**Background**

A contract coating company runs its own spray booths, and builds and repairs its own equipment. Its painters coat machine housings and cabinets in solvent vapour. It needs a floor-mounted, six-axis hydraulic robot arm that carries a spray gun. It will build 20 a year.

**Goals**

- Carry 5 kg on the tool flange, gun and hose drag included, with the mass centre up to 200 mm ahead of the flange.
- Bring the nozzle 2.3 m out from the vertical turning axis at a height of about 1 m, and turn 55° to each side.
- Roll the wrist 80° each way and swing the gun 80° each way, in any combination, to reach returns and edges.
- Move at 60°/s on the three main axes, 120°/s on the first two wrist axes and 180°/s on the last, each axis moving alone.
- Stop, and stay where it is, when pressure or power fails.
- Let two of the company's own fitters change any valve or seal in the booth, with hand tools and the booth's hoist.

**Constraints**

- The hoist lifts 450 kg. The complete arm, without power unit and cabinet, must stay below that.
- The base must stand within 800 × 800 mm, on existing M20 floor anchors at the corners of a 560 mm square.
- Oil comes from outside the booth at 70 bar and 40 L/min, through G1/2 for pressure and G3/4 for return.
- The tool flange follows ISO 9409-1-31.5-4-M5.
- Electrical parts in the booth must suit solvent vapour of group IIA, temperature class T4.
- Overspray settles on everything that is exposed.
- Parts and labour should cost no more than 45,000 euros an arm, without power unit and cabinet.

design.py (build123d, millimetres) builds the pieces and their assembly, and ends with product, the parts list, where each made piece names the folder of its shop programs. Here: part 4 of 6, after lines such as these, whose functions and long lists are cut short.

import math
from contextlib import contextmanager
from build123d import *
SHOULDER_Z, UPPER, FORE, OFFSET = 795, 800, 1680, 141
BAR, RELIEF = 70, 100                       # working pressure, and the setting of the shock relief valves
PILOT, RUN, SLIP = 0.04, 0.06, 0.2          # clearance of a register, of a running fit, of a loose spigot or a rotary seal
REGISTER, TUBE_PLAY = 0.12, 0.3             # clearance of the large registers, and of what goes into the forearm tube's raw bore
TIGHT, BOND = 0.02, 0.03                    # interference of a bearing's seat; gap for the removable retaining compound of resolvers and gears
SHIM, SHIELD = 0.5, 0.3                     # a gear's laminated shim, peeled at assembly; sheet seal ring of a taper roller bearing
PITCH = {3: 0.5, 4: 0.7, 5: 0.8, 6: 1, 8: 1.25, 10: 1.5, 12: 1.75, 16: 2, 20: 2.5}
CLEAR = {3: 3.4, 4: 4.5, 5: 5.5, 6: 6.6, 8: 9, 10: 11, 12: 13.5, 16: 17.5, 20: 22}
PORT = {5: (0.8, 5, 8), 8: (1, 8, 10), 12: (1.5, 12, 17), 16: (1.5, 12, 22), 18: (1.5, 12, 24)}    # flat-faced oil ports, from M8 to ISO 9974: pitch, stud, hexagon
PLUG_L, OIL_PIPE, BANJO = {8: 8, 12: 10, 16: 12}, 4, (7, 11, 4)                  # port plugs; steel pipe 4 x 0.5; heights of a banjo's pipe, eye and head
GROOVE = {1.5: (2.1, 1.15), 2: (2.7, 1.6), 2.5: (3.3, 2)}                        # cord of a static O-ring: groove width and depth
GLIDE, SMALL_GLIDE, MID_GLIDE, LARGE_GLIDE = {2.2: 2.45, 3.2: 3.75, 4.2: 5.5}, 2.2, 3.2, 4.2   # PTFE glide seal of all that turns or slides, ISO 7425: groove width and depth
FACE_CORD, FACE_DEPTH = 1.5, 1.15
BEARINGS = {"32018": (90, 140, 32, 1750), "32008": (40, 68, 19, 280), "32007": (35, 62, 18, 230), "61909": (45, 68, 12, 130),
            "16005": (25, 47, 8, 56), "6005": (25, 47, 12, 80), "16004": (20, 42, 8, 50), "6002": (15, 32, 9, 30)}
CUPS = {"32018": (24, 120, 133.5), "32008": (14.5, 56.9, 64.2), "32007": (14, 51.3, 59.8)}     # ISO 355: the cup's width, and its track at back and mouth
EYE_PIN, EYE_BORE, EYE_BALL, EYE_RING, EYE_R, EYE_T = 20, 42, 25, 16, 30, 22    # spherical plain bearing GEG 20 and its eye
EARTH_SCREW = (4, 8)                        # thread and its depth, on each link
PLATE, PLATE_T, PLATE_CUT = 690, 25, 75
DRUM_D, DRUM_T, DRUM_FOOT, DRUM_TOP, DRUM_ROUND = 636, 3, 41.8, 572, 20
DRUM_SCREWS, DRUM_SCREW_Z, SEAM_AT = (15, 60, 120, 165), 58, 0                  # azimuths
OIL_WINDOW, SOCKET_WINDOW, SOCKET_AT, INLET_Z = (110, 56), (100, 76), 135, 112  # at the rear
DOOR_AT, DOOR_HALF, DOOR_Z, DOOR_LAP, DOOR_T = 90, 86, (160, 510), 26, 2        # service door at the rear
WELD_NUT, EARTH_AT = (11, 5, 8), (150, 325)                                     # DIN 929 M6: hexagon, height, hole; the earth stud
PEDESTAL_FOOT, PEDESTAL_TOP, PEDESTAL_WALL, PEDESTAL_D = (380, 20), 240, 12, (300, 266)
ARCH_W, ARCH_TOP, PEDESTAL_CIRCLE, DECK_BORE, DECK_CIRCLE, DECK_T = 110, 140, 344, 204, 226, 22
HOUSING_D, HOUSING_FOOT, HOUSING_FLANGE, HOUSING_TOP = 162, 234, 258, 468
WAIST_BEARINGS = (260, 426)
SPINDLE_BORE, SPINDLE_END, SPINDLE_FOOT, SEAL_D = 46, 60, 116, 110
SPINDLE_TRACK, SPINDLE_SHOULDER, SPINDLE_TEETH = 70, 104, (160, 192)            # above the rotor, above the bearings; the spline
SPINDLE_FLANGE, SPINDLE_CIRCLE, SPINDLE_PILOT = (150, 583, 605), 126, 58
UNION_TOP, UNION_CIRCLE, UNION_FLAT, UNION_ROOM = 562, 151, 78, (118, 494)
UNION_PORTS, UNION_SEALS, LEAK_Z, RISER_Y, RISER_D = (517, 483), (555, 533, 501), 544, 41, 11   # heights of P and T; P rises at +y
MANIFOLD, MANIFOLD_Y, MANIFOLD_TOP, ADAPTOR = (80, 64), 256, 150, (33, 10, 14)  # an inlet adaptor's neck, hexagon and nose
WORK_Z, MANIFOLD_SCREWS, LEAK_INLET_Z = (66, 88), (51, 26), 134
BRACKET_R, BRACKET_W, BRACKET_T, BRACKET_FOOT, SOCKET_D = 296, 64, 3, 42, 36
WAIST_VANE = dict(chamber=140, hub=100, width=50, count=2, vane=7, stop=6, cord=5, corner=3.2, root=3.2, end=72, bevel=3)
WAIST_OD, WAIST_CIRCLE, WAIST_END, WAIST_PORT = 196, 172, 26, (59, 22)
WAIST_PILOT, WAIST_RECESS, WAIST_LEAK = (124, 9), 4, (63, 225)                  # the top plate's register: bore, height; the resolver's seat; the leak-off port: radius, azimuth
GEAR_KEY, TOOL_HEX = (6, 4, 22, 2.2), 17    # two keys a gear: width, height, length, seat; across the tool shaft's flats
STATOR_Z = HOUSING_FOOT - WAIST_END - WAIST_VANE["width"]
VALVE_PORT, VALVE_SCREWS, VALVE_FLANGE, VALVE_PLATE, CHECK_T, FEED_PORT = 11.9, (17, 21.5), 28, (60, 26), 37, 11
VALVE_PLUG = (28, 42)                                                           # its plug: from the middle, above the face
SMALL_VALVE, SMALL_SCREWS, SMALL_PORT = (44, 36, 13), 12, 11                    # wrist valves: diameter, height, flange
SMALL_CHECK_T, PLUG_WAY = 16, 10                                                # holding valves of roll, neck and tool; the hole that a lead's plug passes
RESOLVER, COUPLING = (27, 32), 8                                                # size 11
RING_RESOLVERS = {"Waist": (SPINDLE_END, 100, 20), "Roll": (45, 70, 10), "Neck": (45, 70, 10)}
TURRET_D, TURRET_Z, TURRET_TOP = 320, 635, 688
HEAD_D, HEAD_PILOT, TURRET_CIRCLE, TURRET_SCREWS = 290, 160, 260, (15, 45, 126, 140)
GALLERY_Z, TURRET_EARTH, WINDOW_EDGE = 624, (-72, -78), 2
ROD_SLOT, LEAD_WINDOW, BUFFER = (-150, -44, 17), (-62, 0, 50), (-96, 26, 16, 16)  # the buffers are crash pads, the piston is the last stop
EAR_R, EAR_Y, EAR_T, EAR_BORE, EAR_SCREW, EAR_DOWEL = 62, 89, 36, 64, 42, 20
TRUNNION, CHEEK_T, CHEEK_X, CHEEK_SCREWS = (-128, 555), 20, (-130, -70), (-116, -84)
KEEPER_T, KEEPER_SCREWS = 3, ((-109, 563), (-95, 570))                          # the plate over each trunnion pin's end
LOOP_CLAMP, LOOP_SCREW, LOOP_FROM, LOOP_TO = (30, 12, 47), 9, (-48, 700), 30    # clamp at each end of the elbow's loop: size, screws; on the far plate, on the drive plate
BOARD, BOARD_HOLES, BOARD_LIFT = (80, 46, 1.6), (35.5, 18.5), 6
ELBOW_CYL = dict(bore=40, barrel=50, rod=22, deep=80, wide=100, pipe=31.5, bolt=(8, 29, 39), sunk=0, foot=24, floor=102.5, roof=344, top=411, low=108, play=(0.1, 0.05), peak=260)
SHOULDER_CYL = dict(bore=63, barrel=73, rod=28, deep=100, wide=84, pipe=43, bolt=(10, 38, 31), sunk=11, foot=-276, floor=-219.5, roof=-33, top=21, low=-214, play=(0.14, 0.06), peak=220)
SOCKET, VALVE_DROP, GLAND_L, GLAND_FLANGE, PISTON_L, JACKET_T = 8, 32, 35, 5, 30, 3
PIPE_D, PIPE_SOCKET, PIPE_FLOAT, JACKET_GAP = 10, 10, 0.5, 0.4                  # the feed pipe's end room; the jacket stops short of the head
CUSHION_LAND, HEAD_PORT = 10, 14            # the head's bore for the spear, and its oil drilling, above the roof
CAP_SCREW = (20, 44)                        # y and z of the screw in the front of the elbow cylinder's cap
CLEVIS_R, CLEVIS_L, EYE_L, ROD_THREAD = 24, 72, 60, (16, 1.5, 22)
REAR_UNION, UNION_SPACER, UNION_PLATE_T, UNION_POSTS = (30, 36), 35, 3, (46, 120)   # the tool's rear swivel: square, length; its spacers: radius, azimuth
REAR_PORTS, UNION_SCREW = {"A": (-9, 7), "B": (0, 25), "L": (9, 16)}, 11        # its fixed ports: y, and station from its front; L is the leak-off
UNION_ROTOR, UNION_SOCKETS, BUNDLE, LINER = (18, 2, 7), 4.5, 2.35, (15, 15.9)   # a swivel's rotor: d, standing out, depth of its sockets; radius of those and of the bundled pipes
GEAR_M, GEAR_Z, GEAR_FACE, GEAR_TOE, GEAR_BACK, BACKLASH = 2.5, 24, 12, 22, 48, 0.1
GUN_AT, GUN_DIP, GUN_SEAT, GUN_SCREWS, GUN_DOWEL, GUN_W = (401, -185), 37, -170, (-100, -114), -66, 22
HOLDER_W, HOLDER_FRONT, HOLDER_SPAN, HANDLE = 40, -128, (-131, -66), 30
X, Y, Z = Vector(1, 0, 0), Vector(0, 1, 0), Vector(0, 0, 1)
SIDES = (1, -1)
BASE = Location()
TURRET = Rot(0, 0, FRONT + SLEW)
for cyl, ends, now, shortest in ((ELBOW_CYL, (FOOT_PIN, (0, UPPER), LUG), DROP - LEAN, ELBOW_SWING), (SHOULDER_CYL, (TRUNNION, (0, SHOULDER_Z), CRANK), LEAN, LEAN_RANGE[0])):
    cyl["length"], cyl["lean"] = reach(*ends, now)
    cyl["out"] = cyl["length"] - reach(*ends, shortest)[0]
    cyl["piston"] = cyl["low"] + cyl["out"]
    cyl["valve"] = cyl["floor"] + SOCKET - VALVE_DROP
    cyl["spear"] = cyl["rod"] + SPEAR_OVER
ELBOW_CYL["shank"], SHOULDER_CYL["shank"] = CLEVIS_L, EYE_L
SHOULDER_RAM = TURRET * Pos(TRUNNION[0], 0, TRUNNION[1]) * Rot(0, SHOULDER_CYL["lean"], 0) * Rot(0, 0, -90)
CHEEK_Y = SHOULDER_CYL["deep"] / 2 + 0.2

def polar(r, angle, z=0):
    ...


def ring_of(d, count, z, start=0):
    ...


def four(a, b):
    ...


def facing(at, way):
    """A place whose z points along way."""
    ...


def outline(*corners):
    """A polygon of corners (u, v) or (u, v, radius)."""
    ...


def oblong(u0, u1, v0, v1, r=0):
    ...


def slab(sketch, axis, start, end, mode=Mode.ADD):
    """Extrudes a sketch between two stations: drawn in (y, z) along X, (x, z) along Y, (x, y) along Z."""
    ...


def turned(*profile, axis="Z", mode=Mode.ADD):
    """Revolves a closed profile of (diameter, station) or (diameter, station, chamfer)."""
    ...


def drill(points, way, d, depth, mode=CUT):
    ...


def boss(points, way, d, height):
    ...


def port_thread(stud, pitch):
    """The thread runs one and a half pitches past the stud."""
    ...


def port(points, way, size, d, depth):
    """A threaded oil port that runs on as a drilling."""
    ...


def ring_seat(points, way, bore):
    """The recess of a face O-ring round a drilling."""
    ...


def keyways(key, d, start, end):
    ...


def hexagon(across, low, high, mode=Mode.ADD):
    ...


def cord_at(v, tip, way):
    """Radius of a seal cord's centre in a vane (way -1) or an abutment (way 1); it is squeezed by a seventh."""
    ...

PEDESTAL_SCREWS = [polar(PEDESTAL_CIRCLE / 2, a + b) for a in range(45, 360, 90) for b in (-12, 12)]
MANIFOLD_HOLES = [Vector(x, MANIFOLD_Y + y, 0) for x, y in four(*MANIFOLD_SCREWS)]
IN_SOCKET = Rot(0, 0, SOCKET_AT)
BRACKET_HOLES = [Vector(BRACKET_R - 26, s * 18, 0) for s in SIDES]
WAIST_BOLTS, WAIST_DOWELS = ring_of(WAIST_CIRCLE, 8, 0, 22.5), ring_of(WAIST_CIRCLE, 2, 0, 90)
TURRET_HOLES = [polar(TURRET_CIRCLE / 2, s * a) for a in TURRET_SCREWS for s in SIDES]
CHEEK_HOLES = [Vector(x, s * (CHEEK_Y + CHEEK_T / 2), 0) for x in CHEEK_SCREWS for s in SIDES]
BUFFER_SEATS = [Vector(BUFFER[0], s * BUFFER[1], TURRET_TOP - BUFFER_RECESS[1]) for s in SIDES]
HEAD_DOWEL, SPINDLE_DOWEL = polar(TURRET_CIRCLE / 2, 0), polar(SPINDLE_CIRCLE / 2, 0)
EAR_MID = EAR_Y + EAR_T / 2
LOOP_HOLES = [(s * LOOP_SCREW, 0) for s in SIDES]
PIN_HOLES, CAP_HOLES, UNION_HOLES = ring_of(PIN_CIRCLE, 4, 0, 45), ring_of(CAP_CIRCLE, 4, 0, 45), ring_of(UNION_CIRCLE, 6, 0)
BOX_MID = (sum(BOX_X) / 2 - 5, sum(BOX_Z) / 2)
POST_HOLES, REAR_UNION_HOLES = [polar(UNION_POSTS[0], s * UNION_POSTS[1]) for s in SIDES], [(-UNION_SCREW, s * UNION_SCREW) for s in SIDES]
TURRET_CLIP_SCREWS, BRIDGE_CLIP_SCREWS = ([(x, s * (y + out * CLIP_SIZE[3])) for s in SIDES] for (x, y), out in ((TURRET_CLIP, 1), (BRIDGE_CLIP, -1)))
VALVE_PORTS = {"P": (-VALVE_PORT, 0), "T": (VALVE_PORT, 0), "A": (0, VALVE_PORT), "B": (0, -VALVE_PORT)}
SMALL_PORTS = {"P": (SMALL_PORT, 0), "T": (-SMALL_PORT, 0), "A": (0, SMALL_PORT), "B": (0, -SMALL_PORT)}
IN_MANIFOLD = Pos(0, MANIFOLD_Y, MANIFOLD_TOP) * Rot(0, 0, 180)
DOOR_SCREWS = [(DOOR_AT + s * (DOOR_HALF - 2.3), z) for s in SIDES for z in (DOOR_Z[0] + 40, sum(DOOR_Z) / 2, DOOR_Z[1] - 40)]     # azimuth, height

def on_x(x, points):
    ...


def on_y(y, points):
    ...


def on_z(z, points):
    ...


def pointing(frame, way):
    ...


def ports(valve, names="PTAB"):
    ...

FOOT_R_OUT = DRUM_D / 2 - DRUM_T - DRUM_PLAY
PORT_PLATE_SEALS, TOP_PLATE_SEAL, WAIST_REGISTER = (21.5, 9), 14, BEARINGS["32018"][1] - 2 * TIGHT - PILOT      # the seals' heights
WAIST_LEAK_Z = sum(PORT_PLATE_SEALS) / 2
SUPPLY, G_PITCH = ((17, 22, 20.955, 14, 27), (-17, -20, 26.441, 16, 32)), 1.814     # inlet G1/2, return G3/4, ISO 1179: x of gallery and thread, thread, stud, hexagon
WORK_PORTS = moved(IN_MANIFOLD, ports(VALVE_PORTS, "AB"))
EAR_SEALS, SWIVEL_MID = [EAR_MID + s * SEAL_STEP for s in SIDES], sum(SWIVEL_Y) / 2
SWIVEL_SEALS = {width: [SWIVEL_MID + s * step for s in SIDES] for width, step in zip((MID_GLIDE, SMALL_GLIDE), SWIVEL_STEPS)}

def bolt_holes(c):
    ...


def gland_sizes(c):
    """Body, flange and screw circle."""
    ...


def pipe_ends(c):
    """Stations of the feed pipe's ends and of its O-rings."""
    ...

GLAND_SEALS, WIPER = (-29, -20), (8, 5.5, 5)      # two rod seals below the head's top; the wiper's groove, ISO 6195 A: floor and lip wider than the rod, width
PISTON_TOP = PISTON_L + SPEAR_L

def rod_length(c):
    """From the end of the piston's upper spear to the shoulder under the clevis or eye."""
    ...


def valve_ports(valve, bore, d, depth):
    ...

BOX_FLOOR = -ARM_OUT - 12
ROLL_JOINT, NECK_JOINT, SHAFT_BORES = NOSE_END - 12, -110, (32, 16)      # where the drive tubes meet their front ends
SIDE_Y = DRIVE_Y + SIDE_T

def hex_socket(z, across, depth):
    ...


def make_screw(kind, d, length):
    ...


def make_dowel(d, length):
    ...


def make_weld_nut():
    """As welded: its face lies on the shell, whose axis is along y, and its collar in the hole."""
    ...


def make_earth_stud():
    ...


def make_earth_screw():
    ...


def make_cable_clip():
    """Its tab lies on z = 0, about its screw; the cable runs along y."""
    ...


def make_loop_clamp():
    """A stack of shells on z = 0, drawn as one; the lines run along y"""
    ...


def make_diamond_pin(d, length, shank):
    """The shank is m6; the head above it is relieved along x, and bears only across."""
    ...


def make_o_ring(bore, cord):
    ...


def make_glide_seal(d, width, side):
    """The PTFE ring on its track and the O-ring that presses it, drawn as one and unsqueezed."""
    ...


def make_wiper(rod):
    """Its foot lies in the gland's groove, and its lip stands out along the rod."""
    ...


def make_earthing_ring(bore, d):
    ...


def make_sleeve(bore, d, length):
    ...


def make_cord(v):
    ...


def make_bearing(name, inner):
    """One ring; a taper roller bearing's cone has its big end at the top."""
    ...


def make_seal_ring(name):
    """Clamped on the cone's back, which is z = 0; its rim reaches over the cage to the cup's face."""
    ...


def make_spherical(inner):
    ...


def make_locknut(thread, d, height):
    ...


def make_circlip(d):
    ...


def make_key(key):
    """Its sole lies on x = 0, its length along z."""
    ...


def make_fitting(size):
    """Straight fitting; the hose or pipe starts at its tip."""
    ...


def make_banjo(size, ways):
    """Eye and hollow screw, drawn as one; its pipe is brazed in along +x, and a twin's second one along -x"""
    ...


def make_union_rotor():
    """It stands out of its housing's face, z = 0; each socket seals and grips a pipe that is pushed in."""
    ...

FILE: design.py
def make_rear_union():
    """Its front is z = 0. Its push-in ports lie on its +x side, and the leak-off has a second one opposite. Seals"""
    (side, long), (rotor, _, deep) = REAR_UNION, UNION_ROTOR
    with BuildPart() as housing:
        slab(oblong(-side / 2, side / 2, -side / 2, side / 2, 1), "Z", 0, long)
        drill([(0, 0, 0)], Z, rotor + RUN, deep + RUN)
        drill([(side / 2, *at) for at in REAR_PORTS.values()], -X, OIL_PIPE, 4)
        drill([(-side / 2, *REAR_PORTS["L"])], X, OIL_PIPE, 4)
        drill(on_z(0, REAR_UNION_HOLES), Z, 4, 9)
    return housing.part


def make_plug(size):
    with BuildPart() as plug:
        turned((0, -PLUG_L[size]), (size, -PLUG_L[size], 0.5), (size, 0, 0.3), (0, 0))
        hex_socket(0, size / 2, size / 2)
    return plug.part


def make_adaptor(thread, stud, across):
    """Its neck reaches through the drum's window, so that hexagon and nose stand outside."""
    neck, flats, nose = ADAPTOR
    with BuildPart() as adaptor:
        turned((0, -stud), (thread, -stud, 1), (thread, 0), (across, 0), (across, 3), (thread, 3), (thread, neck + flats + nose, 1), (0, neck + flats + nose))
        hexagon(across, neck, neck + flats)
        drill([(0, 0, -stud)], Z, 12, stud + neck + flats + nose)
    return adaptor.part


def make_filter():
    """Screws into the wrist's pressure gallery: oil enters round its stem, and leaves by the nose that stops the gallery. Its element is"""
    with BuildPart() as bowl:
        turned((0, -31), (8.9, -31, 0.5), (8.9, -26), (7, -26), (7, -10), (12, -10, 0.5), (12, 0), (20, 0), (20, 6), (26, 6, 1), (26, 54, 2), (0, 54))
        hexagon(22, 0, 6)
        drill([(0, 0, -31)], Z, 5, 19)
        drill([(-4, 0, z) for z in (-15, -21)], X, 4, 8)
    return bowl.part


def make_servo_valve():
    with BuildPart() as valve:
        slab(oblong(-27, 27, -23, 23, 4), "Z", 0, VALVE_FLANGE)
        slab(oblong(-15, 15, -20, 20, 8), "Z", VALVE_FLANGE, 54)
        boss([(0, VALVE_PLUG[0], VALVE_PLUG[1])], -Y, 12, 8)
        drill(on_z(0, four(*VALVE_SCREWS[::-1])), Z, CLEAR[5], VALVE_FLANGE)
        valve_ports(VALVE_PORTS, 8, 6, 10)
    return valve.part


def make_check_valve():
    """Sandwich plate. The pressure at P holds a poppet open in each work port, whichever way the load pulls, and both shut as it falls.
    On their load side each port has a shock relief valve to T and a check valve from T. Its inside is"""
    w = VALVE_PLATE[0]
    with BuildPart() as valve:
        slab(oblong(-w / 2, w / 2, -w / 2, w / 2, 3), "Z", 0, CHECK_T)
        drill(on_z(0, four(*VALVE_SCREWS[::-1])), Z, CLEAR[5], CHECK_T)
        valve_ports(VALVE_PORTS, 8, 6, CHECK_T)
    return valve.part


def make_small_check_valve():
    """The same circuit for roll and neck, with threaded ports, and a hole for the servo valve's lead. Its inside is"""
    with BuildPart() as valve:
        turned((PLUG_WAY, 0), (SMALL_VALVE[0], 0, 0.5), (SMALL_VALVE[0], SMALL_CHECK_T, 0.5), (PLUG_WAY, SMALL_CHECK_T))
        drill(on_z(0, four(SMALL_SCREWS, SMALL_SCREWS)), Z, CLEAR[4], SMALL_CHECK_T)
        port(on_z(SMALL_CHECK_T, ports(SMALL_PORTS)), -Z, 8, 4, SMALL_CHECK_T)
        ring_seat(on_z(0, ports(SMALL_PORTS)), Z, 5)
    return valve.part


def make_tool_check_valve():
    """The same circuit for the tool, as a sandwich plate."""
    d = SMALL_VALVE[0]
    with BuildPart() as valve:
        turned((0, 0), (d, 0, 0.5), (d, SMALL_CHECK_T, 0.5), (0, SMALL_CHECK_T))
        drill(on_z(0, four(SMALL_SCREWS, SMALL_SCREWS)), Z, CLEAR[4], SMALL_CHECK_T)
        valve_ports(SMALL_PORTS, 5, 4, SMALL_CHECK_T)
    return valve.part


def make_small_valve():
    d, height, flange = SMALL_VALVE
    with BuildPart() as valve:
        turned((0, 0), (d, 0, 0.5), (d, flange), (25, flange), (25, height, 3), (0, height))
        drill(on_z(0, four(SMALL_SCREWS, SMALL_SCREWS)), Z, CLEAR[4], flange)
        valve_ports(SMALL_PORTS, 5, 4, 6)
    return valve.part


def make_resolver(rotor):
    """Size 11; its shaft, with the coupling, points to +z from the face at z = 0."""
    d, length = RESOLVER
    with BuildPart() as part:
        if rotor:
            turned((0, -10), (4, -10), (4, 1), (COUPLING - BOND, 1), (COUPLING - BOND, 24, 0.5), (0, 24))
        else:
            turned((0, -length), (d - BOND, -length, 0.5), (d - BOND, 0, 0.5), (4.06, 0), (4.06, -10.05), (0, -10.05))
    return part.part


def make_ring_resolver(name, rotor):
    bore, d, length = RING_RESOLVERS[name]
    gap = bore + (d - bore) * 0.4
    return make_sleeve(bore + BOND, gap - 0.3, length) if rotor else make_sleeve(gap + 0.3, d - BOND, length)


def make_buffer():
    with BuildPart() as buffer:
        turned((0, -8), (6, -8, 0.5), (6, 0), (BUFFER[2], 0), (BUFFER[2], BUFFER[3], 1.5), (0, BUFFER[3]))
    return buffer.part


def make_socket(nut):
    """Round signal socket with its jam nut; the panel lies under z = 0."""
    with BuildPart() as part:
        if nut:
            hexagon(46, -BRACKET_T - 5, -BRACKET_T)
            drill([(0, 0, 0)], -Z, SOCKET_D, 20)
        else:
            turned((0, -20), (SOCKET_D, -20, 1), (SOCKET_D, 0), (48, 0), (48, 3), (38, 3), (38, 16, 1), (32, 16), (32, 5), (0, 5))
            slab(oblong(-1.5, 1.5, 14, 17), "Z", 5, 16)
    return part.part


def make_mitre_gear():
    """Straight mitre gear; its pitch cone's apex is the origin and its hub lies along -z."""
    r, m, cone_angle = GEAR_M * GEAR_Z / 2, GEAR_M, math.radians(45)
    length, virtual = r / math.sin(cone_angle), r / math.cos(cone_angle)
    base, shrink = virtual * math.cos(math.radians(20)), 1 - GEAR_FACE / (r / math.sin(cone_angle))
    involute = lambda q: math.tan(a := math.acos(min(1, base / q))) - a
    half = lambda q: q * ((math.pi * m - BACKLASH) / (4 * virtual) + involute(virtual) - involute(q))
    rises = [k * m for k in (-1.5, -0.9, -0.45, 0, 0.5, 1)]
    flank = lambda s, k: [Vector(r + h / math.sqrt(2), s * half(virtual + h), -r + h / math.sqrt(2)) * k for h in rises]
    sections = [Wire.make_polygon(flank(1, k) + flank(-1, k)[::-1]) for k in (1, shrink)]
    root = 1.25 * m / math.sqrt(2)
    heel, toe = (2 * (r - root), -r - root), (2 * (r - root) * shrink, (-r - root) * shrink)
    with BuildPart() as gear:
        turned((25, SHIM - GEAR_BACK, 0.5), (31, SHIM - GEAR_BACK), (31, 1 - GEAR_BACK), (42, 1 - GEAR_BACK, 1), (42, heel[1] - 3), (heel[0] - 6, heel[1] - 3), heel, toe,
               (toe[0] - 4, toe[1]), (toe[0] - 4, -GEAR_TOE - SHIM), (25, -GEAR_TOE - SHIM))
        with PolarLocations(0, GEAR_Z):
            add(Solid.make_loft(sections, ruled=True))
        keyways(GEAR_KEY, 25, -GEAR_BACK, 0)
    return gear.part


def make_spray_gun():
    """Hand-type air spray gun with an air-worked trigger."""
    w, front = GUN_W / 2, GUN_SEAT + HANDLE
    with BuildPart() as gun:
        slab(outline((-56, -16, 3), (-88, -14, 3), (-92, 6, 3), (-112, 6, 4), (-119, -28, 20), (-124, -62, 3), (front, -64), (front, -121, 3), (GUN_SEAT, -121, 3), (GUN_SEAT, -41),
                     (-183, -34, 2), (-166, -24, 4), (-160, 2, 4), (-142, 8, 2), (-140, 32, 6), (-100, 40, 10), (-72, 27, 6), (-56, 19, 3)), "Y", -w, w)
        slab(outline((-140, 30), (-104, 51, 60), (-52, 65, 2), (-64, 22), (-71, 22), (-62, 55, 1), (-94, 46, 2), (-88, 30)), "Y", -4, 4)
        turned((0, -62), (36, -62, 2), (38, -44), (45, -44, 1), (45, -22, 1.5), (40, -22), (40, -10, 2), (26, -3), (8, -2), (5, 1), (0, 1), axis="X")
        for s in SIDES:
            slab(outline((-14, s * 10), (-3, s * 10), (9, s * 16, 2), (10, s * 25, 3), (-14, s * 21)), "Y", -6, 6)
        for z, rear, d in ((22, -163, 15), (-8, -186, 21)):
            boss([(-135, 0, z)], -X, d - 5, -135 - rear - 2)
            boss([(rear, 0, z)], X, d, 8)
        for z, d, length in ((-12, 16, 30), (-40, 25, 18), (-58, 19, 7), (-65, 23, 22)):
            boss([(-58, 0, z)], -Z, d, length)
        slab(outline((-93, 8), (-86, -34, 80), (-90, -76, 12), (-82, -88, 1), (-88, -93, 2), (-98, -80, 10), (-98, -36, 60), (-103, 8)), "Y", -8, 8)
        boss([(-96, 0, -57)], -X, 7, 28)
        boss([(-84, 0, -8)], -X, 5, 32)
        drill([(GUN_SEAT, 0, GUN_SCREWS[0])], X, CLEAR[6], HANDLE)
        drill([(front, 0, GUN_SCREWS[1])], -X, 6, 18)
        drill([(GUN_SEAT, 0, GUN_DOWEL)], X, 5.1, 10)
        drill([(1, 0, 0)], -X, 2, 6)
        drill([(-58, 0, -87)], Z, 9, 15)
    return gun.part


# ================================================================ fitting: places, bodies, joins and order
PIECES, SHAPES, PLACES, BODIES, JOINS, STEPS = {}, {}, {}, {"base": []}, [], [[]]
ORANGE, BLACK, GREY, WHITE = "#ea5418 paint", "#101018 paint", "#ccd4d6 paint", "#f0f2ee paint"
ALU, MILD, C45, ALLOY, IRON, DUCTILE, STAINLESS = "aluminium 6061-T6", "mild steel S235", "steel C45", "alloy steel 42CrMo4", "cast iron", "ductile iron", "stainless steel 304"
SHIM_STEEL, RUBBER = "stainless steel 420", "rubber NBR"


def thread(d, pitch, start, end, male=False):
    return {"male": male, "d": d, "pitch": pitch, "from": list(start), "to": list(end)}


def made(name, material, finish, **more):
    folder = name.lower().replace(" ", "_")
    PIECES[name], SHAPES[name] = {"folder": folder, "material": material, "finish": finish, **more}, globals()["make_" + folder]()
    return name


def bought(name, sold_as, maker, *sizes, **more):
    if name not in PIECES:
        PIECES[name], SHAPES[name] = {"bought": sold_as, **more}, maker(*sizes)
    return name


def place(piece, body, at):
    PLACES.setdefault(piece, []).append(at)
    BODIES.setdefault(body, []).append(name := f"{piece}-{len(PLACES[piece])}")
    return name


def step(names, way=None, travel=0, **more):
    STEPS[-1].append({"put": names, **({"from": [round(v, 6) for v in way], "travel": travel} if way else {}), **more})


def put(piece, body, at, way=None, travel=0, join=(), how="press"):
    """One copy; way is the side that it comes from, in its own frame."""
    name = place(piece, body, at)
    step([name], way and pointing(at, way), travel)
    JOINS.extend([name, other, how] for other in join)
    return name


def put_all(piece, body, frame, points, way, travel, join=()):
    """Copies at points of a frame, each with its z along way, which is also the side that they come from."""
    names = [place(piece, body, frame * facing(p, way)) for p in points]
    step(names, pointing(frame, way), travel)
    JOINS.extend([name, other, "press"] for name in names for other in join)
    return names


@contextmanager
def group(name, frame=None, way=None, travel=0):
    STEPS.append([])
    yield
    steps = STEPS.pop()
    STEPS[-1].append({"group": name, "steps": steps})
    step(["@" + name], way and pointing(frame, way), travel)


def screws(d, length, body, frame, points, way, kind="ISO4762", paint=None, lock=False):
    title = {"ISO4762": "cap screw", "ISO10642": "countersunk screw", "ISO7380": "button screw", "ISO4026": "set screw"}[kind]
    name = f"{'painted ' if paint else ''}{title}".capitalize() + f" M{d}x{length}" + ", thread lock" * lock
    return put_all(bought(name, f"{kind} M{d}x{length}", make_screw, kind, d, length, **({"finish": paint} if paint else {})), body, frame, points, way, length + 2)


def dowels(d, length, body, frame, points, way, held_by, **more):
    """points: where their inner ends lie."""
    return put_all(bought(f"Dowel {d}x{length}", f"ISO2338 {d}x{length}", make_dowel, d, length, **more), body, frame, points, way, length + 2, held_by)


def diamond_pin(d, length, body, frame, point, way, toward, held_by, shank=None):
    """Clocks a piece that a pilot or dowel, lying toward, locates."""
    name = bought(f"Diamond pin {d}x{length}", f"diamond dowel pin {d} m6 x {length}, hardened and ground", make_diamond_pin, d, length, shank or length / 2,
                  material="tool steel O1", finish=ORANGE if shank else "steel")
    put(name, body, frame * Location(Plane(origin=point, x_dir=toward, z_dir=way)), -Z if shank else Z, length + 2, [held_by])


def o_ring(bore, cord):
    return bought(f"O-ring {bore:g}x{cord:g}", f"ORING {bore:g}x{cord:g}", make_o_ring, bore, cord, material="rubber NBR")


def face_rings(bore, body, frame, points, way):
    """points lie on the face whose recesses open along way."""
    put_all(o_ring(bore, FACE_CORD), body, frame, [Vector(p) - way * (FACE_DEPTH - FACE_CORD / 2) for p in points], way, 5)


def groove_ring(bore, cord, body, frame, z, way):
    put_all(o_ring(bore, cord), body, frame, [Z * z - way * (GROOVE[cord][1] - cord / 2)], way, 5)


def seals(bore, cord, body, frame, stations, tight_in=()):
    for z in stations:
        step([ring := place(o_ring(round(bore, 1), cord), body, frame * Pos(0, 0, z))], in_place="opened")
        press(ring, *tight_in)


def shaft_rings(d, cord, body, frame, stations):
    seals(d - 2 * GROOVE[cord][1], cord, body, frame, stations)


def glide_seals(title, d, width, body, frame, stations, holder, side=1):
    sold_as = f"PTFE glide seal with NBR energiser, for a {'shaft' if side > 0 else 'bore'} of {d:g}, groove {d + 2 * side * GLIDE[width]:g} x {width}"
    name = bought(f"{title} {d:g}x{width}", sold_as, make_glide_seal, d, width, side, material="rubber NBR", finish="#6a5a3c plastic")
    for z in stations:
        step([seal := place(name, body, frame * Pos(0, 0, z))], in_place="opened")
        press(seal, holder)


def earth_screw(body, frame, point, way):
    d, depth = EARTH_SCREW
    name = bought("Earth screw", f"earthing screw M{d} with toothed washer and ring terminals", make_earth_screw, material="brass C360", finish="brass", threads=[thread(d, PITCH[d], (0, 0, 0), (0, 0, 2 - depth), True)])
    put_all(name, body, frame, [point], way, depth)


def earthing_ring(bore, d, body, at, way, travel, housing):
    name = bought(f"Earthing ring {bore}", f"shaft earthing ring with carbon fibres, {bore} x {d} x 6", make_earthing_ring, bore, d + TIGHT, material="aluminium", finish="aluminium")
    put(name, body, at, way, travel, [housing])


def loop_clamp(body, at):
    put(bought("Loop clamp", "stacking clamp for four lines, 3, 8, 8 and 8", make_loop_clamp, material="PA6", finish="black plastic"), body, at, Z, 20)
    screws(5, 60, body, at, on_z(LOOP_CLAMP[2], LOOP_HOLES), Z, lock=True)


def stud(size):
    pitch, length, _ = PORT[size]
    return [thread(size, pitch, (0, 0, 0), (0, 0, -length), True)]


def fittings(size, body, frame, points, way):
    """Those of M8 take a steel pipe, the larger ones a hose."""
    kind, more = ("pipe", f" and cutting ring, for a pipe of {OIL_PIPE}") if size == 8 else ("hose", "")
    name = bought(f"{kind.capitalize()} fitting M{size}", f"{kind} fitting M{size}x{PORT[size][0]:g} with face seal{more}", make_fitting, size, finish="zinc steel", threads=stud(size))
    put_all(name, body, frame, points, way, PORT[size][1] + 2)


def banjo(size, ways, frame, point, way, toward):
    """toward: the way that its pipe leaves."""
    title = f"{'twin ' * (ways - 1)}banjo fitting"
    name = bought(f"{title.capitalize()} M{size}", f"{title} M{size}x{PORT[size][0]:g} with hollow screw and seals, for a pipe of {OIL_PIPE}", make_banjo, size, ways, finish="zinc steel", threads=stud(size))
    put(name, "forearm", frame * Location(Plane(origin=point, x_dir=toward, z_dir=way)), Z, PORT[size][1] + 2)


def plugs(size, body, frame, points, way):
    pitch, length = PORT[size][0], PLUG_L[size]
    name = bought(f"Port plug M{size}", f"DIN 906 port plug M{size}x{pitch:g}", make_plug, size, finish=ORANGE, threads=[thread(size, pitch, (0, 0, 0), (0, 0, -length), True)])
    put_all(name, body, frame, [Vector(p) - way * 0.4 for p in points], way, length + 2)


def cable_clip(body, frame, screw, way, toward):
    """way: out of the face that it lies on; toward: from its cable to its screw."""
    at = frame * Location(Plane(origin=screw, x_dir=toward, z_dir=way))
    put(bought("Cable clip", "rubber-lined P-clip 8", make_cable_clip, material="steel DC01", finish="black rubber"), body, at, Z, 15)
    screws(5, 10, body, at, [(0, 0, 2)], Z, "ISO7380", lock=True)


def liner(name, body, at, length, shaft):
    """Keeps the tool's pipes and leads off the bore that turns round them."""
    sold_as = f"nylon liner tube {SHAFT_BORES[1]} x {LINER[0]}, {length:g} long"
    put(bought(name, sold_as, make_sleeve, *LINER, length, material="PA12", finish="white plastic"), body, at, Z, length + 5, [shaft], "glue")


def tool_union(place_name, maker, body, at, rotor_at, way, travel, **more):
    """Its rotor turns with the wrist box, which the three bent pipes lie in."""
    sold_as = f"miniature rotary union for the {place_name}, three ways, {RELIEF} bar, with push-in sockets for a pipe of {OIL_PIPE}"
    housing = bought(f"{place_name.capitalize()} union housing", sold_as, maker, material="steel", finish="steel", **more)
    rotor = bought(f"{place_name.capitalize()} union rotor", sold_as, make_union_rotor, material="steel", finish="steel")
    step([place(housing, body, at), place(rotor, "wrist", rotor_at)], pointing(at, way), travel)


def unit(names, bodies, at, way, travel):
    """The fixed and the moving part of a bought unit, put as one."""
    copies = [place(name, body, at) for name, body in zip(names, bodies)]
    step(copies, pointing(at, way), travel)
    return copies


def ring_grams(name, ring):
    """A ring's share of the bearing's mass; a cone has its rollers with it."""
    inner = 0.75 if name in CUPS else 0.3
    return round(BEARINGS[name][3] * (inner if ring == "inner" else 1 - inner))


def bearing_rings(name, housing_body, shaft_body, at, way, travel):
    """Gives the copies of the outer and the inner ring."""
    bore, d, width, _ = BEARINGS[name]
    sold_as = f"BEARING {name}" if name.startswith("600") else f"{'taper roller' if name.startswith('32') else 'sealed ball'} bearing {name}, {bore} x {d} x {width}"
    rings = [bought(f"Bearing {name} {ring} ring", sold_as, make_bearing, name, ring == "inner", finish="steel", grams=ring_grams(name, ring)) for ring in ("outer", "inner")]
    return unit(rings, (housing_body, shaft_body), at, way, travel)


def bearing(name, housing_body, shaft_body, at, way, travel, housing):
    """Pressed into its housing; gives the inner ring's copy."""
    outer, inner = bearing_rings(name, housing_body, shaft_body, at, way, travel)
    JOINS.append([outer, housing, "press"])
    return inner


def shim(bore, d, body, at):
    put(bought(f"Shim {bore}x{d}", f"laminated shim ring {bore} x {d} x {SHIM}", make_sleeve, bore + 0.1, d, SHIM, material=STAINLESS, finish="steel"), body, at, Z, 110)


def taper_ring(name, ring):
    """Cup and cone are sold, and fitted, apart."""
    bore, d, width, _ = BEARINGS[name]
    sold_as = f"{'cone' if ring == 'inner' else 'cup'} of taper roller bearing {name}, {bore} x {d} x {width}"
    return bought(f"Bearing {name} {ring} ring", sold_as, make_bearing, name, ring == "inner", finish="steel", grams=ring_grams(name, ring))


def taper_bearing(name, housing_body, pin_body, at, housing):
    """The cup is pressed in. The greased cone and the sheet ring that keeps the grease in are laid in it, and the pin is pushed through them later."""
    bore, d, width, _ = BEARINGS[name]
    put(taper_ring(name, "outer"), housing_body, at, Z, 30, [housing])
    put(taper_ring(name, "inner"), pin_body, at, Z, 30)
    put(bought(f"Seal ring {name}", f"Nilos sheet seal ring for {name}", make_seal_ring, name, material="steel DC01", finish="zinc steel"), pin_body, at * Pos(0, 0, width), Z, 30)


def half_shims(name, body, at):
    for turn in (0, 180):
        put(name, body, at * Rot(0, 0, turn), Y, 25)


def spherical(eye_body, pin_body, at, eye):
    rings = [bought(f"Spherical bearing {ring} ring", "spherical plain bearing GEG 20 ET-2RS, PTFE-lined, sealed and maintenance-free", make_spherical, ring == "inner", finish="steel") for ring in ("outer", "inner")]
    outer, inner = unit(rings, (eye_body, pin_body), at * facing((0, 0, 0), Y), Z, 30)
    JOINS.append([outer, eye, "press"])
    return inner


def press(*names):
    JOINS.extend([names[0], other, "press"] for other in names[1:])


def bond(*names):
    JOINS.append([*names, "glue"])


def resolver(body, shaft_body, at, way, housing):
    parts = [bought(f"Resolver {part}", "brushless resolver, size 11, 7 V 5 kHz, intrinsically safe, with coupling", make_resolver, part == "shaft", finish="aluminium", grams=g) for part, g in (("case", 100), ("shaft", 9))]
    case, shaft = unit(parts, (body, shaft_body), at, way, 90)
    bond(case, housing)
    return shaft


def ring_resolver(name, body, shaft_body, at, way, housing, shaft):
    parts = [bought(f"{name} resolver {part}", f"hollow-shaft {name.lower()} resolver, bore {RING_RESOLVERS[name][0]}, 7 V 5 kHz, intrinsically safe", make_ring_resolver, name, part == "rotor", finish="copper", material="steel") for part in ("stator", "rotor")]
    stator, rotor = unit(parts, (body, shaft_body), at, way, 120)
    bond(stator, housing)
    bond(rotor, shaft)


def keys(size, body, at, d):
    name = bought(f"Key {size[0]}x{size[1]}x{size[2]}", f"DIN 6885 parallel key {size[0]} x {size[1]} x {size[2]}", make_key, size, finish="steel")
    for turn in (0, 180):
        seat_at = at * Rot(0, 0, turn) * Pos(d / 2 - size[3], 0, 0)
        step([place(name, body, seat_at)], path=[[round(v, 3) for v in pointing(seat_at, move)] for move in (X * (size[1] + 1), Z * 110)])


def circlip(d, body, at, finish="blackened steel"):
    put(bought(f"Circlip {d}", f"DIN 471 circlip {d}", make_circlip, d, material="spring steel", finish=finish, flexible=True), body, at)
    STEPS[-1][-1]["in_place"] = "opened"


def cords(v, body, frame, in_vane, way):
    """They are greased into their slots before rotor and stator go together."""
    name = bought(f"Vane seal {v['cord']}x{v['width']}", f"polyurethane seal cord {v['cord']} x {v['width']}", make_cord, v, material="TPU", finish="#d8b030 plastic")
    r, start = (cord_at(v, v["chamber"], -1), 0) if in_vane else (cord_at(v, v["hub"], 1), 180)
    step([place(name, body, frame * Pos(p)) for p in ring_of(2 * r, v["count"], 0, start)], pointing(frame, way), v["width"] + 2)


def port_rings(valve, bore, body, frame):
    """They are laid on the face, and the recesses of the next piece come down over them."""
    face_rings(bore, body, frame, on_z(FACE_DEPTH + FACE_DEPTH - FACE_CORD, ports(valve)), Z)


def holding_valve(body, frame):
    port_rings(VALVE_PORTS, 8, body, frame)
    sold_as = f"double lock valve piloted by the supply, with shock relief at {RELIEF} bar and anti-cavitation checks, sandwich plate"
    put(bought("Holding valve", sold_as, make_check_valve, finish="zinc steel", grams=800), body, frame, Z, 30)


def small_holding_valve(boss, outlets):
    """outlets: the way that each port's pipe leaves, in the boss's frame."""
    frame, (pitch, length, _) = boss * Pos(0, 0, SIDE_Y) * Rot(180, 0, 0), PORT[8]
    port_rings(SMALL_PORTS, 5, "forearm", frame)
    threads = [thread(8, pitch, (*at, SMALL_CHECK_T), (*at, SMALL_CHECK_T - port_thread(length, pitch))) for at in ports(SMALL_PORTS)]
    sold_as = f"miniature double lock valve piloted by the supply, with shock relief at {RELIEF} bar, 4 L/min"
    put(bought("Wrist holding valve", sold_as, make_small_check_valve, finish="zinc steel", grams=140, threads=threads), "forearm", frame, Z, 30)
    screws(4, 25, "forearm", frame, on_z(SMALL_CHECK_T, four(SMALL_SCREWS, SMALL_SCREWS)), Z)
    for name, at in SMALL_PORTS.items():
        banjo(8, 1, boss, (*at, SIDE_Y - SMALL_CHECK_T), -Z, polar(1, outlets[name]))


def servo_valve(axis, body, frame, length):
    """Each is sized for its axis, so that one that sticks open can't outrun the end cushion."""
    name, litres = {"waist": ("Waist servo valve", 10), "shoulder": ("Servo valve", 38), "elbow": ("Elbow servo valve", 19)}[axis]
    port_rings(VALVE_PORTS, 8, body, frame)
    put(bought(name, f"two-stage servo valve, {litres} L/min at 70 bar drop, 15 mA, intrinsically safe", make_servo_valve, finish="aluminium", grams=420), body, frame, Z, 40)
    screws(5, length, body, frame, on_z(VALVE_FLANGE, four(*VALVE_SCREWS[::-1])), Z)


def small_valve(frame, length=20):
    port_rings(SMALL_PORTS, 5, "forearm", frame)
    put(bought("Wrist servo valve", "servo valve, 4 L/min, 15 mA, intrinsically safe", make_small_valve, finish="aluminium", grams=190), "forearm", frame, Z, 40)
    screws(4, length, "forearm", frame, on_z(SMALL_VALVE[2], four(SMALL_SCREWS, SMALL_SCREWS)), Z)


def board(body, frame):
    """frame: on the floor that carries it."""
    holes = four(*BOARD_HOLES)
    put_all(bought("Board spacer", "nylon spacer 3.2 x 6 x 6", make_sleeve, 3.2, 6, BOARD_LIFT, material="PA6", finish="white plastic"), body, frame, on_z(0, holes), Z, 80)
    put("Terminal board", body, frame * Pos(0, 0, BOARD_LIFT), Z, 80)
    screws(3, 12, body, frame, on_z(BOARD_LIFT + BOARD[2], holes), Z, lock=True)


def valve_stack(c):
    """The frame of the cap's valve face; its y is the cylinder's z."""
    return Location(Plane(origin=(-c["deep"] / 2, 0, c["valve"]), x_dir=-Y, z_dir=-X))


def cylinder(name, c, ram, finish):
    """Builds one cylinder up to its rod's thread, on which clevis or eye is tightened with thread lock; gives cap and head."""
    barrel, rod, title = f"{name} barrel", f"{name} rod", name.capitalize()
    piston, top = ram * Pos(0, 0, c["piston"]), ram * Pos(0, 0, c["top"])
    cap = put(made(f"{title} cap", ALU, finish), barrel, ram)
    with group(f"{name} feed pipe", ram, Z, 20):
        put(made(f"{title} feed pipe", MILD, "steel"), barrel, pipe := ram * Pos(-c["pipe"], 0, 0))
        shaft_rings(PIPE_D - RUN, 1.5, barrel, pipe, pipe_ends(c)[1])
    with group(f"{name} barrel", ram, Z, 20):
        put(made(f"{title} barrel", "structural steel S355", "steel"), barrel, ram)
        shaft_rings(c["barrel"] - RUN, 2, barrel, ram, (c["floor"] + 4, c["roof"] - 4))
    with group(f"{name} piston and rod", ram, Z, 300):
        length = rod_length(c)
        put(made(f"{title} rod", ALLOY, "chrome", threads=[thread(*ROD_THREAD[:2], (0, 0, length + 3), (0, 0, length + ROD_THREAD[2]), True)]), rod, piston * Pos(0, 0, PISTON_TOP))
        shaft_rings(18 - PILOT, 2, rod, piston, (PISTON_TOP - 4,))
        head = put(made(f"{title} piston", IRON, "cast iron"), rod, piston, -Z, 20)
        screws(10, 35, rod, piston, [(0, 0, PISTON_TOP - 25)], -Z, lock=True)       # class 12.9, proof load 56 kN; the relief valves allow 25
        glide_seals("Piston seal", c["bore"], LARGE_GLIDE, rod, piston, (PISTON_L / 2,), head, -1)
    if c is ELBOW_CYL:
        put(made("Jacket", "aluminium 6063-T6", ORANGE), barrel, ram, Z, 560, [cap], "glue")
        screws(10, 16, barrel, ram, on_x(c["deep"] / 2, [CAP_SCREW]), X, "ISO7380", ORANGE, lock=True)
    head = put(made(f"{title} head", ALU, finish), barrel, ram, Z, 320)
    grip = c["top"] - c["sunk"] - c["floor"] - SOCKET
    d, length = c["bolt"][0], 10 * math.ceil((grip + 15) / 10)
    bolt = bought(f"{title} tie bolt", f"socket-head tie bolt M{d} x {length}, class 10.9", make_screw, "ISO4762", d, length, finish=ORANGE if c is ELBOW_CYL else "blackened steel",
                  material="steel", threads=[thread(d, PITCH[d], (0, 0, 30 - length), (0, 0, -length), True)])
    put_all(bolt, barrel, ram, on_z(c["top"] - c["sunk"], bolt_holes(c)), Z, length + 2)
    with group(f"{name} gland", ram, Z, 280):
        gland = put(made(f"{title} gland", "phosphor bronze", finish if c is ELBOW_CYL else "bronze"), barrel, top)
        shaft_rings(gland_sizes(c)[0] - PILOT, 2, barrel, top, (-13,))
        glide_seals("Rod seal", c["rod"], MID_GLIDE, barrel, top, GLAND_SEALS, gland)
        wiper = bought(f"Wiper {c['rod']}", f"lipped rod wiper {c['rod']} x {c['rod'] + WIPER[0]} x {WIPER[2]}, ISO 6195 A, solvent-proof", make_wiper, c["rod"], material="rubber FKM", finish="black rubber")
        step([ring := place(wiper, barrel, top)], in_place="opened")
        press(ring, gland)
    screws(4, 12, barrel, top, ring_of(gland_sizes(c)[2], 4, 0, 45), Z, "ISO10642", ORANGE, lock=True)
    plugs(8, barrel, ram, [(c["deep"] / 2, 0, c["roof"] + HEAD_PORT)], X)
    face = ram * valve_stack(c)
    holding_valve(barrel, face)
    port_rings(VALVE_PORTS, 8, barrel, face * Pos(0, 0, CHECK_T))
    put("Valve plate", barrel, face * Pos(0, 0, CHECK_T), Z, 30)
    servo_valve(name, barrel, face * Pos(0, 0, CHECK_T + VALVE_PLATE[1]), 100)
    fittings(12, barrel, face, [(s * FEED_PORT, VALVE_PLATE[0] / 2, CHECK_T + VALVE_PLATE[1] / 2) for s in SIDES], Y)
    return cap, head


def rod_end_thread(c):
    return [thread(*ROD_THREAD[:2], (0, 0, -c["shank"]), (0, 0, ROD_THREAD[2] + 2 - c["shank"]))]


IN_STATOR = Pos(0, 0, STATOR_Z)


def weld_nuts(r, places, shell):
    """On the inside of a shell of that radius, at (azimuth, height)."""
    nut = bought("Weld nut M6", "DIN 929 weld nut M6", make_weld_nut, material=MILD, finish=BLACK, threads=[thread(6, 1, (0, 0, 0), (0, 0, WELD_NUT[1]))])
    for a, z in places:
        at = Location(Plane(origin=polar(r, a, z), x_dir=polar(1, a + 90), z_dir=-polar(1, a)))
        JOINS.append([shell, put(nut, "base", at, Z, 10), "weld"])

def fit_base():
    plate = put(made("Base plate", MILD, BLACK), "base", BASE)
    with group("foot ring", BASE, Z, 60):
        ring = put(made("Foot ring", "steel DC01", BLACK), "base", BASE, join=[plate], how="weld")
        weld_nuts(FOOT_R_OUT - DRUM_T, [(a, DRUM_SCREW_Z) for a in DRUM_SCREWS], ring)
    stud = bought("Earth stud", "brass earthing stud M6 with toothed collar", make_earth_stud, material="brass C360", finish="brass", threads=[thread(6, 1, (0, 0, 0), (0, 0, -12), True)])
    put_all(stud, "base", BASE, on_z(PLATE_T, [EARTH_AT]), Z, 14)
    put(made("Pedestal", IRON, BLACK), "base", BASE, Z, 80)
    screws(12, 40, "base", BASE, on_z(PLATE_T + PEDESTAL_FOOT[1] - 2, PEDESTAL_SCREWS), Z)
    with group("base manifold", BASE, Z, 80):
        put(made("Base manifold", ALU, "aluminium"), "base", BASE)
        fittings(18, "base", BASE, [(x, MANIFOLD_Y - MANIFOLD[1] / 2, INLET_Z) for x, *_ in SUPPLY], -Y)
        for s in SIDES:
            fittings(12, "base", BASE, [(s * MANIFOLD[0] / 2, at.Y, z) for at, z in zip(WORK_PORTS, WORK_Z)], X * s)
        fittings(8, "base", BASE, [(-MANIFOLD[0] / 2, MANIFOLD_Y, LEAK_INLET_Z)], -X)
        holding_valve("base", IN_MANIFOLD)
        servo_valve("waist", "base", IN_MANIFOLD * Pos(0, 0, CHECK_T), 80)
    screws(6, 25, "base", BASE, on_z(PLATE_T + 14, MANIFOLD_HOLES), Z)
    with group("signal socket", BASE, Z, 80):
        put(made("Socket bracket", MILD, "zinc steel"), "base", IN_SOCKET)
        at, threads = IN_SOCKET * facing((BRACKET_R, 0, INLET_Z), X), [(0, 0, -BRACKET_T), (0, 0, -BRACKET_T - 5)]
        put(bought("Signal socket", "round connector, 55 poles, keyed, jam-nut type", make_socket, False, finish="#5a5f40 paint", grams=70, threads=[thread(SOCKET_D, 1.5, (0, 0, 0), (0, 0, -20), True)]), "base", at, Z, 22)
        put(bought("Socket nut", "jam nut M36x1.5", make_socket, True, finish="zinc steel", threads=[thread(SOCKET_D, 1.5, *threads)]), "base", at, -Z, 22)
    screws(6, 16, "base", IN_SOCKET, on_z(PLATE_T + BRACKET_T, BRACKET_HOLES), Z, lock=True)

    (low, high), width, v = WAIST_BEARINGS, BEARINGS["32018"][2], WAIST_VANE
    rotor, lid, sole = TURRET * IN_STATOR, STATOR_Z + v["width"], STATOR_Z - WAIST_END
    with group("waist column", BASE, Z, 160):
        housing = put(made("Bearing housing", IRON, BLACK), "base", BASE)
        bearing("32018", "base", "turret", Pos(0, 0, high), Z, 60, housing)
        with group("rotary union", BASE, Z, 20):
            union = put(made("Rotary union", DUCTILE, "cast iron"), "base", BASE)
            shaft_rings(BEARINGS["32018"][1] - 2 * TIGHT - REGISTER, 2.5, "base", BASE, (HOUSING_TOP - 4,))
            glide_seals("Rotary seal", SEAL_D, LARGE_GLIDE, "base", BASE, UNION_SEALS, union)
            fittings(18, "base", BASE, [(0, -UNION_FLAT, z) for z in UNION_PORTS], -Y)
        screws(6, 110, "base", BASE, on_z(UNION_TOP, UNION_HOLES), Z)
        spindle = put(made("Spindle", ALLOY, "steel", threads=[thread(90, 2, (0, 0, low - 20), (0, 0, low + 1), True)]), "turret", TURRET, Z, 460)
        bearing("32018", "base", "turret", facing((0, 0, low + width), -Z), Z, 180, housing)
        put(bought("Waist locknut", "locknut KM18, M90x2, with locking insert", make_locknut, 90, 120, 16, finish="steel", threads=[thread(90, 2, (0, 0, 0), (0, 0, 16))]), "turret", Pos(0, 0, low - 16), -Z, 150)
        with group("waist top plate", BASE, -Z, 130):
            top = put(made("Waist top plate", DUCTILE, "cast iron"), "base", Pos(0, 0, lid))
            shaft_rings(WAIST_REGISTER, 2.5, "base", BASE, (HOUSING_FOOT + WAIST_PILOT[1] / 2,))
            glide_seals("Rotary seal", SPINDLE_TRACK, LARGE_GLIDE, "base", BASE, (lid + TOP_PLATE_SEAL,), top)
        put(made("Waist vane rotor", C45, "steel"), "turret", rotor, -Z, 100)
        cords(v, "turret", rotor, True, -Z)
        with group("waist stator", BASE, -Z, 100):
            stator = put(made("Waist stator", DUCTILE, "cast iron"), "base", IN_STATOR)
            groove_ring(146, 2.5, "base", IN_STATOR, v["width"], Z)
            groove_ring(146, 2.5, "base", IN_STATOR, 0, -Z)
            cords(v, "base", IN_STATOR, False, -Z)
        with group("waist port plate", BASE, -Z, 50):
            bottom = put(made("Waist port plate", DUCTILE, "cast iron"), "base", Pos(0, 0, sole))
            glide_seals("Rotary seal", SPINDLE_END, LARGE_GLIDE, "base", BASE, [sole + z for z in PORT_PLATE_SEALS], bottom)
            plugs(8, "base", BASE, [polar(WAIST_OD / 2, WAIST_LEAK[1], sole + WAIST_LEAK_Z)], polar(1, WAIST_LEAK[1]))
            fittings(8, "base", BASE, [polar(*WAIST_LEAK, sole)], -Z)
        dowels(10, 100, "base", BASE, on_z(HOUSING_FOOT - 1, WAIST_DOWELS), -Z, [stator])     # reamed through the clamped stack, whose bores stand on one mandrel
        fittings(12, "base", BASE, on_z(sole, four(*WAIST_PORT)), -Z)
        screws(12, 120, "base", BASE, on_z(sole, WAIST_BOLTS), -Z)
        ring_resolver("Waist", "base", "turret", Pos(0, 0, sole + WAIST_RECESS - RING_RESOLVERS["Waist"][2]), -Z, bottom, spindle)
    screws(12, 40, "base", BASE, ring_of(DECK_CIRCLE, 8, HOUSING_FLANGE, 22.5), Z)
    return spindle


ON_PIN = Location(Plane(origin=(0, 0, 0), x_dir=Z, z_dir=Y))     # a pin's z along the arm's y


def fit_turret(spindle):
    c, top = SHOULDER_CYL, SPINDLE_FLANGE[2]
    diamond_pin(10, 30, "turret", TURRET, SPINDLE_DOWEL + Z * (top - 15), Z, -X, spindle)
    face_rings(12, "turret", TURRET, [(0, s * RISER_Y, top + 2 * FACE_DEPTH - FACE_CORD) for s in SIDES], Z)
    with group("head plate and shoulder cylinder", BASE, Z, 360):
        with group("shoulder cylinder"):
            _, head = cylinder("shoulder", c, SHOULDER_RAM, "aluminium")
            end = SHOULDER_RAM * Pos(0, 0, c["length"]) * Rot(0, 0, 90)
            ball = spherical("shoulder rod", "upper arm", end, put(made("Rod eye", C45, ORANGE, threads=rod_end_thread(c)), "shoulder rod", end, Z, 25))
        bush = bought("Trunnion bush", "wrapped plain bush 20 x 23 x 20, PTFE lined", make_sleeve, EYE_PIN + RUN, EYE_PIN + 3, 20, material="phosphor bronze", finish="bronze")
        made("Cheek", C45, "blackened steel")
        made("Pin keeper", MILD, "zinc steel")
        for s in SIDES:
            put_all(bush, "shoulder barrel", SHOULDER_RAM, [(s * (c["deep"] / 2 - 20), 0, 0)], X * s, 25, [head])
        for s in SIDES:
            with group(f"cheek {'near' if s > 0 else 'far'}", TURRET, Y * s, 25):
                cheek = put("Cheek", "turret", TURRET * Pos(0, s * (CHEEK_Y + CHEEK_T / 2) - CHEEK_T / 2, 0))
                pull_dowel("Trunnion pin", 40, "turret", TURRET, *on_y(s * (CHEEK_Y + CHEEK_T - 40), [TRUNNION]), Y * s, [cheek], *on_y(s * (CHEEK_Y + CHEEK_T / 2), [TRUNNION]), -Z)
                put("Pin keeper", "turret", TURRET * Pos(0, s * (CHEEK_Y + CHEEK_T + KEEPER_T / 2) - KEEPER_T / 2, 0), Y * s, 10)
                screws(5, 12, "turret", TURRET, on_y(s * (CHEEK_Y + CHEEK_T + KEEPER_T), KEEPER_SCREWS), Y * s, "ISO7380", lock=True)
        plate = put(made("Head plate", MILD, "blackened steel"), "turret", TURRET, X, 120)
        screws(12, 35, "turret", TURRET, on_z(TURRET_Z - 13, CHEEK_HOLES), Z)
        fittings(12, "turret", TURRET, [(0, s * EAR_MID, top) for s in SIDES], -Z)
        for s in SIDES:
            plugs(16, "turret", TURRET, [(0, s * HEAD_D / 2, GALLERY_Z)], Y * s)
    screws(12, 40, "turret", TURRET, ring_of(SPINDLE_CIRCLE, 8, TURRET_Z - 10, 22.5), Z)
    diamond_pin(10, 30, "turret", TURRET, HEAD_DOWEL + Z * (TURRET_Z - 15), Z, -X, plate)
    with group("drum", BASE, Z, 850):
        drum = put(made("Drum", MILD, BLACK), "base", BASE)
        weld_nuts(DRUM_D / 2 - DRUM_T, DOOR_SCREWS, drum)
        lid = put(made("Drum lid", "steel DC01", BLACK), "base", BASE, Z, 20, [drum], "weld")
        put(made("Collar", MILD, BLACK), "base", BASE, Z, 20, [lid], "weld")
    for a in DRUM_SCREWS:
        screws(6, 12, "base", BASE, [polar(DRUM_D / 2, a, DRUM_SCREW_Z)], polar(1, a), "ISO7380", BLACK, lock=True)
    for (_, x, d, length, across), size in zip(SUPPLY, ("G1/2", "G3/4")):
        threads = [thread(d, G_PITCH, (0, 0, 0), (0, 0, -length), True)]
        name = bought(f"Inlet adaptor {size[1:].replace('/', ' ')}", f"long hydraulic adaptor {size}", make_adaptor, d, length, across, finish="zinc steel", threads=threads)
        put_all(name, "base", BASE, [(x, MANIFOLD_Y + MANIFOLD[1] / 2, INLET_Z)], Y, 50)
    put(made("Service door", MILD, BLACK), "base", BASE, polar(1, DOOR_AT), 320)
    for a, z in DOOR_SCREWS:
        screws(6, 12, "base", BASE, [polar(DRUM_D / 2 + DOOR_T, a, z)], polar(1, a), "ISO7380", BLACK, lock=True)
    face_rings(12, "turret", TURRET, [(0, s * EAR_MID, TURRET_Z) for s in SIDES], Z)
    with group("turret", BASE, Z, 270):
        plate = put(made("Turret plate", MILD, ORANGE), "turret", TURRET)
        dowels(10, 30, "turret", TURRET, [(EAR_DOWEL, s * EAR_MID, TURRET_TOP - 15) for s in SIDES], Z, [plate])
        for s in SIDES:
            diamond_pin(10, 30, "turret", TURRET, (-EAR_DOWEL, s * EAR_MID, TURRET_TOP - 15), Z, X, plate)
        face_rings(12, "turret", TURRET, [(0, s * EAR_MID, TURRET_TOP + 2 * FACE_DEPTH - FACE_CORD) for s in SIDES], Z)
        made("Ear", MILD, ORANGE)
        for turn in (0, 180):
            ear = put("Ear", "turret", at := TURRET * Pos(0, 0, SHOULDER_Z) * Rot(0, 0, turn), Z, 20)
            seals(EAR_BORE - 1, 2.5, "turret", at * ON_PIN, EAR_SEALS, tight_in=[ear])
        screws(16, 60, "turret", TURRET, on_z(TURRET_Z + 18, four(EAR_SCREW, EAR_MID)), -Z)
        earth_screw("turret", TURRET, (*TURRET_EARTH, TURRET_TOP), Z)
        for s, at in zip(SIDES, on_z(TURRET_TOP, TURRET_CLIP_SCREWS)):
            cable_clip("turret", TURRET, at, Z, Y * s)
        buffer = bought("Shoulder stop buffer", f"polyurethane buffer {BUFFER[2]} x {BUFFER[3]} with stud M6", make_buffer, material="TPU", finish="black rubber", threads=[thread(6, 1, (0, 0, 0), (0, 0, -8), True)])
        put_all(buffer, "turret", TURRET, BUFFER_SEATS, Z, 20)
    screws(12, 60, "turret", TURRET, on_z(TURRET_TOP - 13, TURRET_HOLES), Z, paint=ORANGE)
    return ball


IN_BOX = Location(Plane(origin=(BOX_MID[0], BOX_FLOOR, BOX_MID[1]), x_dir=Z, z_dir=-Y))
